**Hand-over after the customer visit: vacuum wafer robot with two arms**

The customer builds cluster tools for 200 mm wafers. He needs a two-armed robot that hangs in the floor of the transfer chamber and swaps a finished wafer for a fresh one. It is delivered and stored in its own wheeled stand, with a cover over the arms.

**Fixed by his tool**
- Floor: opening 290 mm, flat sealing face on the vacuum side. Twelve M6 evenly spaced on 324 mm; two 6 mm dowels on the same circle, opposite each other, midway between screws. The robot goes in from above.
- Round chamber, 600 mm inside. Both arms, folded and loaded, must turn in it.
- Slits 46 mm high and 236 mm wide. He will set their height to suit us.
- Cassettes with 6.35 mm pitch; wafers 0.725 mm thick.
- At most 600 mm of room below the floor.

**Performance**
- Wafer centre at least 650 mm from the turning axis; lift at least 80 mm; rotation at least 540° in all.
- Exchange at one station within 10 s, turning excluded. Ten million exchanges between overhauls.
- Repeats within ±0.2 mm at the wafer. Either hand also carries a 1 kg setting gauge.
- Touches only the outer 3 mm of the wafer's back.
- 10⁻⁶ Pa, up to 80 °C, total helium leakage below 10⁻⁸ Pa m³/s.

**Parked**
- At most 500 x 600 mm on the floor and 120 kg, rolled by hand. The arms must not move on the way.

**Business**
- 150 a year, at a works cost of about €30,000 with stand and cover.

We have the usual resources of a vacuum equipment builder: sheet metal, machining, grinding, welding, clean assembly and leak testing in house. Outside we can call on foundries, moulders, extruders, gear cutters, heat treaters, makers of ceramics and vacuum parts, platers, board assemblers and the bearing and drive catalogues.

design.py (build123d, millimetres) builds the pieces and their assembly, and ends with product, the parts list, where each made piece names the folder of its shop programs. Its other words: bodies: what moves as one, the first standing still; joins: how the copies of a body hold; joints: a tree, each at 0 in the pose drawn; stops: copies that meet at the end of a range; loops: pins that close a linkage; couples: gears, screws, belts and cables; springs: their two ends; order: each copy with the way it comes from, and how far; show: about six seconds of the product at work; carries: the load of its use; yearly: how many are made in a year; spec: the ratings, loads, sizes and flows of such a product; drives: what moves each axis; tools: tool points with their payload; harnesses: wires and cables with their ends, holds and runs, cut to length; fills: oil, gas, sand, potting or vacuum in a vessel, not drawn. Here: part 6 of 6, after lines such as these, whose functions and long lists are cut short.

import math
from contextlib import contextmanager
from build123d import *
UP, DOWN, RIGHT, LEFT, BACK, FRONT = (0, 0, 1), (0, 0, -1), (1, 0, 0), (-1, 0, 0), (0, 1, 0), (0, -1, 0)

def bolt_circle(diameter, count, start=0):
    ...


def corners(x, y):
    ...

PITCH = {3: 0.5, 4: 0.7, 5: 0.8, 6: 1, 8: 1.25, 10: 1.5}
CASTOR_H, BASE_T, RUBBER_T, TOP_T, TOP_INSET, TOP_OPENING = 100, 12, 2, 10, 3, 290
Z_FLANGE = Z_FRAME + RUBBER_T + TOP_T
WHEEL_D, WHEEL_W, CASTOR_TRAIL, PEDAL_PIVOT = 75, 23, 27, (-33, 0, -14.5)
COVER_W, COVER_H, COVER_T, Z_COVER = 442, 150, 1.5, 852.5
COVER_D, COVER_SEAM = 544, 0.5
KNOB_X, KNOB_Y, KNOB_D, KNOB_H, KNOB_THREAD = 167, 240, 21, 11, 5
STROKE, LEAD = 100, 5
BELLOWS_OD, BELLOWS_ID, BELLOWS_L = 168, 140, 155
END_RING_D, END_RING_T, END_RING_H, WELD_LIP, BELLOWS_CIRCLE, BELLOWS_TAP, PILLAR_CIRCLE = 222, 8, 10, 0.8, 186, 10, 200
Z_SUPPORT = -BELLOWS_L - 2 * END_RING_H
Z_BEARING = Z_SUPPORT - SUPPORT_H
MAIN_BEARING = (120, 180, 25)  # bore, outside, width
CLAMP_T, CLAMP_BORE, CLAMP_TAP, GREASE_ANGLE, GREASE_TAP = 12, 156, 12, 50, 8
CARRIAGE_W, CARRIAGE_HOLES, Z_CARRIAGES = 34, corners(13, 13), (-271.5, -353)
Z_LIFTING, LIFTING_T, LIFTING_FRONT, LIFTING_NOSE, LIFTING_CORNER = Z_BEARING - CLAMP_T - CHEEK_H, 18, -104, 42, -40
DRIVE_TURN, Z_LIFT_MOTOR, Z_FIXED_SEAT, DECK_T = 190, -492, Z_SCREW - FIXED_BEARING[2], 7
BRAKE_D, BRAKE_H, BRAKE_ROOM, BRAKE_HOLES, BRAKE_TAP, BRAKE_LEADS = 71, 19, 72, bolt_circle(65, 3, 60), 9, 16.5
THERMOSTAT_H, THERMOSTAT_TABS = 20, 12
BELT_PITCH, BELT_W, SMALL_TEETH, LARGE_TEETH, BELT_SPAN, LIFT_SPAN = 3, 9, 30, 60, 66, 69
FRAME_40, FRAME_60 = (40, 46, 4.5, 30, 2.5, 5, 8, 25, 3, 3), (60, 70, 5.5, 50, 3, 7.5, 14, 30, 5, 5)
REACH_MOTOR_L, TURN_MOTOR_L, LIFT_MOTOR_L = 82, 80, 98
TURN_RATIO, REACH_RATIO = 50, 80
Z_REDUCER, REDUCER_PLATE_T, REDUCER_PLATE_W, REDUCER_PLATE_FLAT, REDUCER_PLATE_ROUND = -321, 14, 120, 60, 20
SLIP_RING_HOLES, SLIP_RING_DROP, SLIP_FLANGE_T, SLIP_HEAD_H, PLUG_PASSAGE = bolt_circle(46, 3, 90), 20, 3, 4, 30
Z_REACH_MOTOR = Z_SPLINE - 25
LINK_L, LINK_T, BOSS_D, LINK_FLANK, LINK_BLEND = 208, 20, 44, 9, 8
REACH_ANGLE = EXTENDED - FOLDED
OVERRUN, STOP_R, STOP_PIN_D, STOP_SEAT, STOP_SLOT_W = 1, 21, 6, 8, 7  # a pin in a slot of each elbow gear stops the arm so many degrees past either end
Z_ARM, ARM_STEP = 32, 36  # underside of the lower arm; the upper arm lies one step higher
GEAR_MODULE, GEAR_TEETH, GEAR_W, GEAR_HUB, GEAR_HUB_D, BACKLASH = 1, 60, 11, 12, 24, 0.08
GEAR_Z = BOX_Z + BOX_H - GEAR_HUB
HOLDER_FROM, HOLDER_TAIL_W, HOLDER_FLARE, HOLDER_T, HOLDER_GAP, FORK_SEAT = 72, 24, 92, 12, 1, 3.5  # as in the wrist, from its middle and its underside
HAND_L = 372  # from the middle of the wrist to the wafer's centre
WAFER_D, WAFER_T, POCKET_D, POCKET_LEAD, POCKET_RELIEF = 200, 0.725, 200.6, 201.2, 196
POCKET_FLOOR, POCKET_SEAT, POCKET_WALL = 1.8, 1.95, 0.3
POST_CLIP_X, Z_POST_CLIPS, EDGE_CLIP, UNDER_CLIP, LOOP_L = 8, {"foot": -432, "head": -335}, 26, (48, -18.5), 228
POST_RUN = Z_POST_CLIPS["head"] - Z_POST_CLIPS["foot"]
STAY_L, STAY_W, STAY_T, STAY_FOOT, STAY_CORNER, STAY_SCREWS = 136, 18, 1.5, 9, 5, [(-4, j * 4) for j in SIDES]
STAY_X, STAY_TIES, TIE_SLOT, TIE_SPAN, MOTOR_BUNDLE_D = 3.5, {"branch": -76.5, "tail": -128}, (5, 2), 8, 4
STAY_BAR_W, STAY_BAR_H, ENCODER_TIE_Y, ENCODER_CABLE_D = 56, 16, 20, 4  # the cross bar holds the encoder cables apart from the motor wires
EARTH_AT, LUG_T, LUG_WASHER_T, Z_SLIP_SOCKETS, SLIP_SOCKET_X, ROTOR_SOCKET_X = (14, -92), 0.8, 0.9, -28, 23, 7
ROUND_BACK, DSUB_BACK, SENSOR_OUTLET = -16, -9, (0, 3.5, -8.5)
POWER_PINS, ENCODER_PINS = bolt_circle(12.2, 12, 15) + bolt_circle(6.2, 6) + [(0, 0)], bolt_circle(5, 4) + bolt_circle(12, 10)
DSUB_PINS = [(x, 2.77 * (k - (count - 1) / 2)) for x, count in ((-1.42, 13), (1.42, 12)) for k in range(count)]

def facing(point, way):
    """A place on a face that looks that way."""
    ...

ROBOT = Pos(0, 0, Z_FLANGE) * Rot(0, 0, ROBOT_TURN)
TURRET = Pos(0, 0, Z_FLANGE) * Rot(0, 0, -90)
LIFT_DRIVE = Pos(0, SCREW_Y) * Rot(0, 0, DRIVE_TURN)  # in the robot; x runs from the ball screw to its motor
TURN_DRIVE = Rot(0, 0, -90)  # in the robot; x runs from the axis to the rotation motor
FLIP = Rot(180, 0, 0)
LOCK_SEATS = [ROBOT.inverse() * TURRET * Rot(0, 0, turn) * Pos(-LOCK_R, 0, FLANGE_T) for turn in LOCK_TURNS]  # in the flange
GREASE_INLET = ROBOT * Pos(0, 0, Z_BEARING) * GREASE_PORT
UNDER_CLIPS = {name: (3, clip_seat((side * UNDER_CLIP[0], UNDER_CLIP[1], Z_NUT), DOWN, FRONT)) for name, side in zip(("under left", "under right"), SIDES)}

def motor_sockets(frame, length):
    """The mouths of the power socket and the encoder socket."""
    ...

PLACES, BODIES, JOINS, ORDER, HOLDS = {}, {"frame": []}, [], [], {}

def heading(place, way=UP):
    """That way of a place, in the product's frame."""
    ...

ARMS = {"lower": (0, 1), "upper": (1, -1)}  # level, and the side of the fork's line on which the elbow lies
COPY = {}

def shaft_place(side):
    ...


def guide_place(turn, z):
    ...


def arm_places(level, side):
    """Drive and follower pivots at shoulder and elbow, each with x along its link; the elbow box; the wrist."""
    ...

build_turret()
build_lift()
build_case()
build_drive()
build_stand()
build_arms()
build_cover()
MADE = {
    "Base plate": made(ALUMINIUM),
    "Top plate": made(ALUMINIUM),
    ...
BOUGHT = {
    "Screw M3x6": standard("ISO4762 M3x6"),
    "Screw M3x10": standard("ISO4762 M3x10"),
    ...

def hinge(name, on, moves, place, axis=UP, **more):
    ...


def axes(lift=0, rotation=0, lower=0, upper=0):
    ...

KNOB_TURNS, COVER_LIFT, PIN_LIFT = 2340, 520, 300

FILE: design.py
WORK_TOP, PICK = 95, 10  # the lift works below its upper limit sensor, and picks a wafer with so much stroke
UNSCREWED = {f"thumb screw {k}": KNOB_TURNS for k in range(1, 5)}
UNCOVERED = {**UNSCREWED, "cover": COVER_LIFT}
UNLOCKED = {**UNCOVERED, "transport pin": PIN_LIFT}
JOINTS = [
    # The thumb screws are captive in the cover, and their threads run in the legs
    *[{"name": name, "type": "screw", "on": "cover", "moves": name, "at": (x, y, Z_COVER), "axis": UP, "pitch": PITCH[KNOB_THREAD],
       "range": [0, KNOB_TURNS], "comes_out": True} for name, (x, y) in zip(UNSCREWED, corners(KNOB_X, KNOB_Y))],
    {"name": "cover", "type": "slide", "on": "frame", "moves": "cover", "at": (0, 0, Z_COVER), "axis": UP, "range": [0, COVER_LIFT], "comes_out": True,
     "after": UNSCREWED, "holds_by": "hand"},
    {"name": "transport pin", "type": "slide", "on": "frame", "moves": "transport pin", "at": (ROBOT * LOCK_SEATS[0]).position, "axis": UP, "range": [0, PIN_LIFT],
     "comes_out": True, "after": UNCOVERED, "holds_by": "hand"},
    {"name": "lift", "type": "slide", "on": "frame", "moves": "lift", "at": guide_place(0, Z_CARRIAGES[0]).position, "axis": UP, "range": [0, STROKE], "after": UNLOCKED},
    hinge("ball screw", "frame", "ball screw", ROBOT * LIFT_DRIVE * Pos(0, 0, Z_FIXED_SEAT)),
    hinge("lift motor", "frame", "lift rotor", ROBOT * LIFT_DRIVE * Pos(LIFT_SPAN, 0, Z_LIFT_MOTOR)),
    hinge("rotation", "lift", "turret", ROBOT * Pos(0, 0, Z_BEARING + MAIN_BEARING[2] / 2), range=[-360, 360], after=UNLOCKED),
    hinge("reducer input", "lift", "reducer input", ROBOT * Pos(0, 0, Z_REDUCER)),
    hinge("rotation motor", "lift", "rotation rotor", ROBOT * TURN_DRIVE * Pos(BELT_SPAN, 0, Z_LIFTING - DECK_T)),
]
COUPLES = [
    {"follows": "ball screw", "drive": "lift", "ratio": -360 / LEAD, "between": ["Ball screw-1", "Ball nut-1"], "unit": True},
    {"follows": "lift motor", "drive": "ball screw", "between": [COPY["Lift", "pulley"], "Screw pulley-1"], "belt": "Lift belt-1"},
    {"follows": "reducer input", "drive": "rotation", "ratio": -TURN_RATIO, "between": ["Rotation reducer input-1", "Rotation reducer output-1"], "unit": True},
    {"follows": "rotation motor", "drive": "reducer input", "between": [COPY["Rotation", "pulley"], "Reducer pulley-1"], "belt": "Timing belt-1"},
]
# The servo drives limit the torque. Lift: 1.27 N m x 2 through a 5 mm lead would give 2800 N, more than the air's thrust calls for.
# That thrust, less the lift's weight, turns the ball screw with 1.1 N m; the brake on the screw holds 3.2, with or without the belt.
# Rotation: the reducer's rating, and at the peak the belt's. Reach: the reducers' ratings.
DRIVES = [
    {"joint": "lift", "by": COPY["Lift"], "rated": 2000, "peak": 2200, "speed": 42, "brake": True},
    {"joint": "rotation", "by": COPY["Rotation"], "rated": 39, "peak": 80, "speed": 180, "brake": False},
]
STOPS = [
    {"joint": "lift", "at": 0, "between": ["Lifting plate-1", COPY["low stop"]]},
    {"joint": "lift", "at": STROKE, "between": [COPY["lift", "buffers"][0], "Bellows ring-1"]},
    {"joint": "cover", "at": 0, "between": ["Arm cover-1", "Left leg-1"]},
    {"joint": "transport pin", "at": 0, "between": ["Knurled nut-1", "Wrist-2"]},
]
REACH_RANGE, LOOPS, TOOLS = [-OVERRUN, REACH_ANGLE + OVERRUN], [], []


def add_arm_joints(arm, other):
    inner_drive, inner_follower, outer_drive, outer_follower, _, wrist = arm_places(*ARMS[arm])
    middle, far, gears = Pos(0, 0, LINK_T / 2), Pos(LINK_L, 0, LINK_T / 2), Pos(LINK_L, 0, GEAR_Z + GEAR_HUB / 2)
    outward = (0, 0, -ARMS[arm][1])
    JOINTS.extend([
        hinge(f"{arm} reach", "turret", f"{arm} inner drive", shaft_place(ARMS[arm][1]), outward, range=REACH_RANGE,
              after={**UNLOCKED, "rotation": 0, f"{other} reach": 0}),  # one arm extends at a time, at any rotation
        hinge(f"{arm} motor", "turret", f"{arm} rotor", shaft_place(ARMS[arm][1]) * Pos(0, 0, Z_REACH_MOTOR), outward),
        hinge(f"{arm} shoulder", f"{other} inner drive", f"{arm} inner follower", inner_follower * middle),
        hinge(f"{arm} elbow", f"{arm} inner drive", f"{arm} elbow box", inner_drive * gears),
        hinge(f"{arm} forearm", f"{arm} elbow box", f"{arm} outer drive", inner_follower * gears),
        hinge(f"{arm} forearm follower", f"{arm} inner drive", f"{arm} outer follower", outer_follower * middle),
        hinge(f"{arm} wrist", f"{arm} outer drive", f"{arm} hand", outer_drive * far),
    ])
    LOOPS.extend([
        {"between": [f"{arm} inner follower", f"{arm} outer drive"], "at": (inner_follower * far).position, "axis": UP},
        {"between": [f"{arm} outer follower", f"{arm} hand"], "at": (outer_follower * far).position, "axis": UP},
    ])
    COUPLES.extend([
        {"follows": f"{arm} motor", "drive": f"{arm} reach", "ratio": -REACH_RATIO, "between": [COPY[arm, "generator"], COPY[arm, "flexspline"]], "unit": True},
        {"follows": f"{arm} forearm", "drive": f"{arm} elbow", "ratio": 1, "between": [COPY[arm, "driven gear"], COPY[arm, "driving gear"]]},
    ])
    STOPS.extend({"joint": f"{arm} reach", "at": end, "between": [COPY[arm, "driving gear"], COPY[arm, "stops"][0]]} for end in REACH_RANGE)
    DRIVES.append({"joint": f"{arm} reach", "by": COPY[arm, "motor"], "rated": 7.8, "peak": 23, "speed": 90, "brake": False})
    TOOLS.append({"on": COPY[arm, "fork"], "at": (wrist * Pos(HAND_L, 0, FORK_SEAT + POCKET_SEAT)).position, "payload_kg": 1.5})


def add_castor_joints(k, at):
    JOINTS.extend([
        hinge(f"castor swivel {k}", "frame", f"castor fork {k}", at * Pos(0, 0, -8)),
        hinge(f"castor wheel {k}", f"castor fork {k}", f"castor wheel {k}", at * Pos(-CASTOR_TRAIL, 0, WHEEL_D / 2 - CASTOR_H), BACK),
        hinge(f"castor brake {k}", f"castor fork {k}", f"castor pedal {k}", at * Pos(PEDAL_PIVOT), FRONT, range=[0, 15], holds_by=[f"Castor pedal-{k}", f"Castor fork-{k}"]),
    ])


add_arm_joints("lower", "upper")
add_arm_joints("upper", "lower")
for number, fork_place in enumerate(PLACES["Castor fork"], 1):
    add_castor_joints(number, fork_place)


# ---- Wiring
# The controller, with drives, overload protection, supplies and stop button, stands apart: every line ends at the connector panel.
#   Power socket, from four drives, 200 V three-phase: lift motor 2.6 A, rotation motor 1.5 A, each reach motor 0.9 A; lift brake
#     24 V 0.5 A, closed without current, and dropped by the stop button, a limit sensor or a lift motor that loses its load; earth to
#     each motor and to the case. Harness Power; beyond the slip ring, harness Turret power.
#   Encoder socket: 5 V 0.4 A and one serial pair for each drive. Harness Encoder socket to the board, which fuses each encoder's 5 V and
#     adds the 3.6 V of its backup cell; from there harnesses Lift encoder and Signals; beyond the slip ring, harness Turret encoders.
#   D-sub: 24 V 0.05 A for the lift's two limit sensors, their outputs, the backup voltage and the interlock loop, which stops the drives
#     when this line is unplugged or the thermostat finds the lift base too hot. Harness Control to the board, harness Signals to the sensors.
# Power crosses the lift in a standing loop on the left, the signals in one on the right.
TAGS = {"lift": "Z", "rotation": "T", "lower": "RA", "upper": "RB"}
MOTOR_COLOURS, ENCODER_COLOURS = {"U": "red", "V": "white", "W": "black", "PE": "green-yellow"}, ("red", "black", "blue", "violet", "orange", "brown", "grey")
ENCODER_AMPS = (0.1, 0.1, 0.02, 0.02, 0.001, 0.001, 0)
CONTROL_COLOURS = ("brown", "blue", "black", "white", "orange", "yellow", "yellow", "grey")
ENCODER_NETS = {axis: [f"{tag}_5V", "GND", f"{tag}_SD+", f"{tag}_SD-", "VBAT", "GND", "SCREEN"] for axis, tag in TAGS.items()}
HEADERS = {  # the board's connectors and their nets, from pin 1
    "encoder socket": ("J1", ["+5V", "+5V", "GND", "GND", *[net for nets in ENCODER_NETS.values() for net in nets[2:4]], "BACKUP", "SCREEN"]),
    "control": ("J2", ["+24V", "GND", "LOW_LIMIT", "HIGH_LIMIT", "CELL_SENSE", "PLUGGED", "PLUGGED", "SCREEN"]),
    **{axis: (f"J{k}", nets) for k, (axis, nets) in enumerate(ENCODER_NETS.items(), 3)},
    "low limit": ("J7", ["SENSOR_24V", "LOW_LIMIT", "GND"]),
    "high limit": ("J8", ["SENSOR_24V", "HIGH_LIMIT", "GND"]),
}
MOTORS = {"lift": (COPY["Lift"][0], FRAME_60, LIFT_MOTOR_L), "rotation": (COPY["Rotation"][0], FRAME_60, TURN_MOTOR_L),
          **{arm: (COPY[arm, "motor"][0], FRAME_40, REACH_MOTOR_L) for arm in ARMS}}
MOTOR_AMPS = {"lift": 2.6, "rotation": 1.5, "lower": 0.9, "upper": 0.9}


def via(x, y, z, frame=ROBOT):
    return (frame * Pos(x, y, z)).position


def terminal(copy, mouth, by, pins=(), **more):
    """An end on that copy; mouth is in the piece's frame, with z out and x along the pins."""
    piece, _, number = copy.rpartition("-")
    at = PLACES[piece][int(number) - 1] * mouth
    if pins:
        more["pins"] = {str(k): via(x, y, 0, at) for k, (x, y) in enumerate(pins, 1)}
    return {"on": copy, "by": by, "at": at.position, "out": heading(at), "row": heading(at, RIGHT), **more}


def motor_end(axis, **more):
    copy, *size = MOTORS[axis]
    return terminal(copy, motor_sockets(*size)[0], "Micro-Fit 2x2", **more)


def encoder_end(axis, **more):
    copy, *size = MOTORS[axis]
    return terminal(copy, motor_sockets(*size)[1], "JST GH 7", **more)


def board_ends(*names):
    return {HEADERS[name][0]: {"board": "Interface board-1", "ref": HEADERS[name][0], "keyed": f"label {name}"} for name in names}


def holds(*names):
    return {name: HOLDS[name] for name in names}


def motor_wires(axis, start, first, end, last, size):
    return [[net if net == "PE" else f"{TAGS[axis]}_{net}", f"{start}.{first + k}", f"{end}.{last + k}", f"{size} {colour}", MOTOR_AMPS[axis] * (net != "PE")]
            for k, (net, colour) in enumerate(MOTOR_COLOURS.items())]


def encoder_cores(axis, first=1, last=1):
    return [[net, str(first + k), str(last + k), colour, amps] for k, (net, colour, amps) in enumerate(zip(ENCODER_NETS[axis], ENCODER_COLOURS, ENCODER_AMPS))]


def encoder_cable(axis, end, last=1, start=None, first=1):
    """Three twisted pairs, and the screen's drain in a grey sleeve; it starts at the board unless another end is named."""
    return {"kind": "3x2x0.14 screened robot cable", "d": ENCODER_CABLE_D, "from": start or HEADERS[axis][0], "to": end, "cores": encoder_cores(axis, first, last)}


def rotor_end(side, by):
    """The plug comes down through the cable tube, and goes in between the slip ring's standoffs."""
    return terminal("Slip ring rotor-1", Plane((side * ROTOR_SOCKET_X, 0, SLIP_HEAD_H), BACK, UP).location, by, after="@slip ring")


def stay_tie(x, y, z):
    return {"tie": "Cable stay-1", "at": via(x, y, Z_REACH_MOTOR + z, TURRET), "along": UP}


def board_wires(name, end, size, colours, amps):
    ref, nets = HEADERS[name]
    return [[net, f"{ref}.{k}", f"{end}.{k}", f"{size} {colour}", amps] for k, (net, colour) in enumerate(zip(nets, colours), 1)]


HARNESSES = [
    {"name": "Power", "after": "@panel",
     "ends": {"panel": terminal("Power socket-1", Pos(0, 0, ROUND_BACK) * FLIP, "solder", POWER_PINS),
              "earth": terminal(COPY["earth"], facing((0, 0, -LUG_T - LUG_WASHER_T), LEFT), "ring M4", row=UP),
              "lift": motor_end("lift"), "rotation": motor_end("rotation"),
              "brake": terminal("Brake case-1", Plane((BRAKE_D / 2, 0, BRAKE_LEADS), BACK, RIGHT).location, "lead", pitch=2),
              "ring": terminal("Slip ring case-1", Plane((-SLIP_SOCKET_X, 0, Z_SLIP_SOCKETS), UP, LEFT).location, "Micro-Fit 2x4")},
     "holds": holds("power floor", "power foot", "power head", "power edge", *UNDER_CLIPS),
     "runs": [["panel", 50, via(-8, -98, -512), "earth"],
              ["panel", 115, via(-35, -80, -516), "power floor", 100, via(-56, -6, -488), "lift"],
              {"via": ["power floor", 115, "brake"], "cover": "twisted"},
              ["panel", 90, via(-16, -112, -480), "power foot"],
              {"via": ["power foot", POST_RUN, "power head", LOOP_L, via(-53, -88, -272), "power edge"], "cover": "braid"},
              ["power edge", 120, via(-66, -22, -430), "ring"],
              ["power edge", 70, via(-76, -40, -406), "under left", 97, "under right", 70, via(68, -48, -404), "rotation"]],
     "wires": [*motor_wires("rotation", "panel", 1, "rotation", 1, "AWG22 PTFE flex 600 V"),
               *motor_wires("lower", "panel", 5, "ring", 1, "AWG22 PTFE flex 600 V"),
               *motor_wires("upper", "panel", 9, "ring", 5, "AWG22 PTFE flex 600 V"),
               *motor_wires("lift", "panel", 13, "lift", 1, "AWG20 PTFE 600 V"),
               ["BRAKE+", "panel.17", "brake.1", "AWG22 PTFE 600 V yellow", 0.5], ["BRAKE-", "panel.18", "brake.2", "AWG22 PTFE 600 V blue", 0.5],
               ["PE", "panel.19", "earth.1", "0.75 mm2 green-yellow"]]},
    {"name": "Signals", "after": "@panel",
     "ends": {**board_ends("rotation", *ARMS, "low limit", "high limit"), "rotation": encoder_end("rotation"),
              "ring": terminal("Slip ring case-1", Plane((SLIP_SOCKET_X, 0, Z_SLIP_SOCKETS), UP, RIGHT).location, "JST PHD 2x7"),
              **{name: terminal(f"Limit sensor-{k}", Pos(SENSOR_OUTLET) * FLIP, "lead", pitch=2) for k, name in enumerate(("low", "high"), 1)}},
     "holds": holds("signal foot", "signal head", "signal edge"),
     "runs": [*[[ref, length, "signal foot"] for ref, length in {"J4": 105, "J5": 115, "J6": 125, "J7": 100, "J8": 100}.items()],
              ["signal foot", 45, "low"], ["signal foot", POST_RUN, "signal head", 60, "high"],
              {"via": ["signal head", LOOP_L, via(54, -88, -272), "signal edge"], "cover": "braid"},
              ["signal edge", 85, "rotation"], ["signal edge", 120, "ring"]],
     "wires": [wire for end in ("low", "high") for wire in board_wires(f"{end} limit", end, "AWG26", ("brown", "black", "blue"), 0.025)],
     "cables": [encoder_cable("rotation", "rotation"), encoder_cable("lower", "ring"), encoder_cable("upper", "ring", 8)]},
    {"name": "Lift encoder", "after": "@panel",
     "ends": {**board_ends("lift"), "lift": encoder_end("lift", exit=DOWN)},
     "holds": holds("encoder floor"),
     "runs": [["J3", 63, "encoder floor", 135, via(-46, 24, -462), "lift"]],
     "cables": [encoder_cable("lift", "lift")]},
    {"name": "Encoder socket", "after": "@panel",
     "ends": {**board_ends("encoder socket"), "panel": terminal("Encoder socket-1", Pos(0, 0, ROUND_BACK) * FLIP, "solder", ENCODER_PINS)},
     "runs": [{"via": ["panel", 75, via(26, -76, -486), "J1"], "cover": "twisted"}],
     "wires": board_wires("encoder socket", "panel", "AWG26", ("red", "red", "black", "black", *ENCODER_COLOURS[2:4] * 4, "orange", "grey"), 0.2)},
    {"name": "Control", "after": "@panel",
     "ends": {**board_ends("control"), "panel": terminal("Signal socket-1", Pos(0, 0, DSUB_BACK) * FLIP, "solder", DSUB_PINS[:8]),
              "thermostat": terminal("Thermostat-1", Pos(0, 0, THERMOSTAT_H), "spade 6.3", bolt_circle(THERMOSTAT_TABS, 2))},
     "holds": holds("control floor"),
     "runs": [["panel", 100, via(-34, -75, -502), "control floor", 75, via(16, -42, -488), "J2"],
              {"via": ["control floor", 80, "thermostat"], "cover": "twisted"}],
     "wires": [*[wire for wire in board_wires("control", "panel", "AWG26", CONTROL_COLOURS, 0.05) if wire[2] != "panel.6"],
               ["INTERLOCK", "panel.6", "thermostat.1", "AWG24 yellow", 0.05], ["PLUGGED", "thermostat.2", "J2.6", "AWG24 yellow", 0.05]]},
    {"name": "Turret power", "after": "Screw M5x65-1",
     "ends": {"ring": rotor_end(-1, "Micro-Fit 2x4"), **{arm: motor_end(arm, keyed=f"label {TAGS[arm]}") for arm in ARMS}},
     "holds": {name: stay_tie(STAY_X - MOTOR_BUNDLE_D / 2, 0, z) for name, z in STAY_TIES.items()},
     "runs": [{"via": ["ring", 170, via(-5, 0, -365), via(-5, 0, -292), "tail", STAY_TIES["branch"] - STAY_TIES["tail"], "branch"], "cover": "braid"},
              *[{"via": ["branch", 90, via(side * 8, -side * 36, -152, TURRET), arm], "cover": "twisted"} for arm, (_, side) in ARMS.items()]],
     "wires": [wire for arm, first in zip(ARMS, (1, 5)) for wire in motor_wires(arm, "ring", first, arm, 1, "AWG24 PTFE 600 V")]},
    {"name": "Turret encoders", "after": "Screw M5x65-1",
     "ends": {"ring": rotor_end(1, "JST PHD 2x7"), **{arm: encoder_end(arm, exit=DOWN, keyed=f"label {TAGS[arm]}") for arm in ARMS}},
     "holds": {f"{arm} tie": stay_tie(STAY_X + (STAY_T + side * (STAY_T + ENCODER_CABLE_D)) / 2, -side * ENCODER_TIE_Y, STAY_TIES["tail"])
               for arm, (_, side) in ARMS.items()},
     "runs": [["ring", trunk, via(4, -side * 3, -365), via(3, -side * 3, -292), f"{arm} tie", tail, arm]
              for (arm, (_, side)), trunk, tail in zip(ARMS.items(), (180, 175), (68, 75))],
     "cables": [encoder_cable(arm, arm, start="ring", first=first) for arm, first in zip(ARMS, (1, 8))]},
]

AIR_THRUST = round(0.1013 * math.pi * ((BELLOWS_OD + BELLOWS_ID) / 4) ** 2, -2)  # on the bellows' mean area, once the chamber is pumped down

product = {
    "name": "Vacuum double-arm wafer robot in its transport stand",
    "yearly": 150,
    "pieces": {**{name: {"folder": name.lower().replace(" ", "_"), **entry} for name, entry in MADE.items()}, **BOUGHT},
    "bodies": BODIES,
    "joins": JOINS,
    "joints": JOINTS,
    "loops": LOOPS,
    "couples": COUPLES,
    "stops": STOPS,
    # The bellows is a seal that folds, and has no work to do as a spring
    "springs": [{"copy": "Bellows-1", "from": ["lift", (0, 0, Z_FLANGE + Z_SUPPORT + END_RING_H)], "to": ["frame", (0, 0, Z_FLANGE - END_RING_H)]}],
    "drives": DRIVES,
    "tools": TOOLS,
    "carries": [{"on": [tool["on"]], "newtons": round(9.81 * tool["payload_kg"])} for tool in TOOLS],
    # The oil is the seals' magnetic fluid; it and the elbow gears' grease are PFPE vacuum grades
    "fills": [{"in": COPY["main seal"], "of": "oil", "litres": 0.001},
              *[{"in": COPY[f"{arm} seal"], "of": "oil", "litres": 0.00015} for arm in ARMS],
              *[{"in": COPY[arm, "box"], "of": "grease", "litres": 0.001} for arm in ARMS]],
    "harnesses": HARNESSES,
    "order": ORDER,
    "show": [
        {"move": {**UNSCREWED, **axes()}, "seconds": 0.3},
        {"move": {**UNCOVERED, **axes()}, "seconds": 0.5},
        {"move": {**UNLOCKED, **axes()}, "seconds": 0.3},
        {"move": axes(WORK_TOP - PICK, 90), "seconds": 1},
        {"move": axes(WORK_TOP - PICK, 90, lower=REACH_ANGLE), "seconds": 0.8},
        {"move": axes(WORK_TOP, 90, lower=REACH_ANGLE), "seconds": 0.4},
        {"move": axes(WORK_TOP, 90), "seconds": 0.8},
        {"move": axes(WORK_TOP - ARM_STEP, -90), "seconds": 1},
        {"move": axes(WORK_TOP - ARM_STEP, -90, upper=REACH_ANGLE), "seconds": 0.8},
        {"move": axes(WORK_TOP - ARM_STEP - PICK, -90, upper=REACH_ANGLE), "seconds": 0.4},
        {"move": axes(WORK_TOP - ARM_STEP - PICK, -90), "seconds": 0.8},
    ],
    "spec": {
        "size": [COVER_W, COVER_D, Z_COVER + KNOB_H],
        "grams": 100000,
        "wafer": WAFER_D,
        "mbar": 1e-8,
        "range_c": [15, 80],
        "volts": 200,
        "watts": 800,
        "vacuum": ["Flange-1", "Bellows ring-1", "Bellows-1", "Bellows ring-2", "Lifting support-1", COPY["main seal"], "Column-1", "Head-1",
                   *[copy for arm in ARMS for copy in (COPY[f"{arm} seal"], COPY[arm, "shaft"])]],
        "loads": [{"on": "Lifting support-1", "newtons": AIR_THRUST, "way": UP, "at": via(0, 0, Z_SUPPORT)}],
        "flows": [{"of": "grease", "in": via(0, 0, -GREASE_TAP, GREASE_INLET), "out": via(MAIN_BEARING[1] / 2 - 5, 0, Z_BEARING + MAIN_BEARING[2] / 2), "bore": 1}],
        "mates": [["Flange-1", "PCD 324"], *[[tool["on"], "wafer pocket 200", tool["at"], UP] for tool in TOOLS]],
    },
}
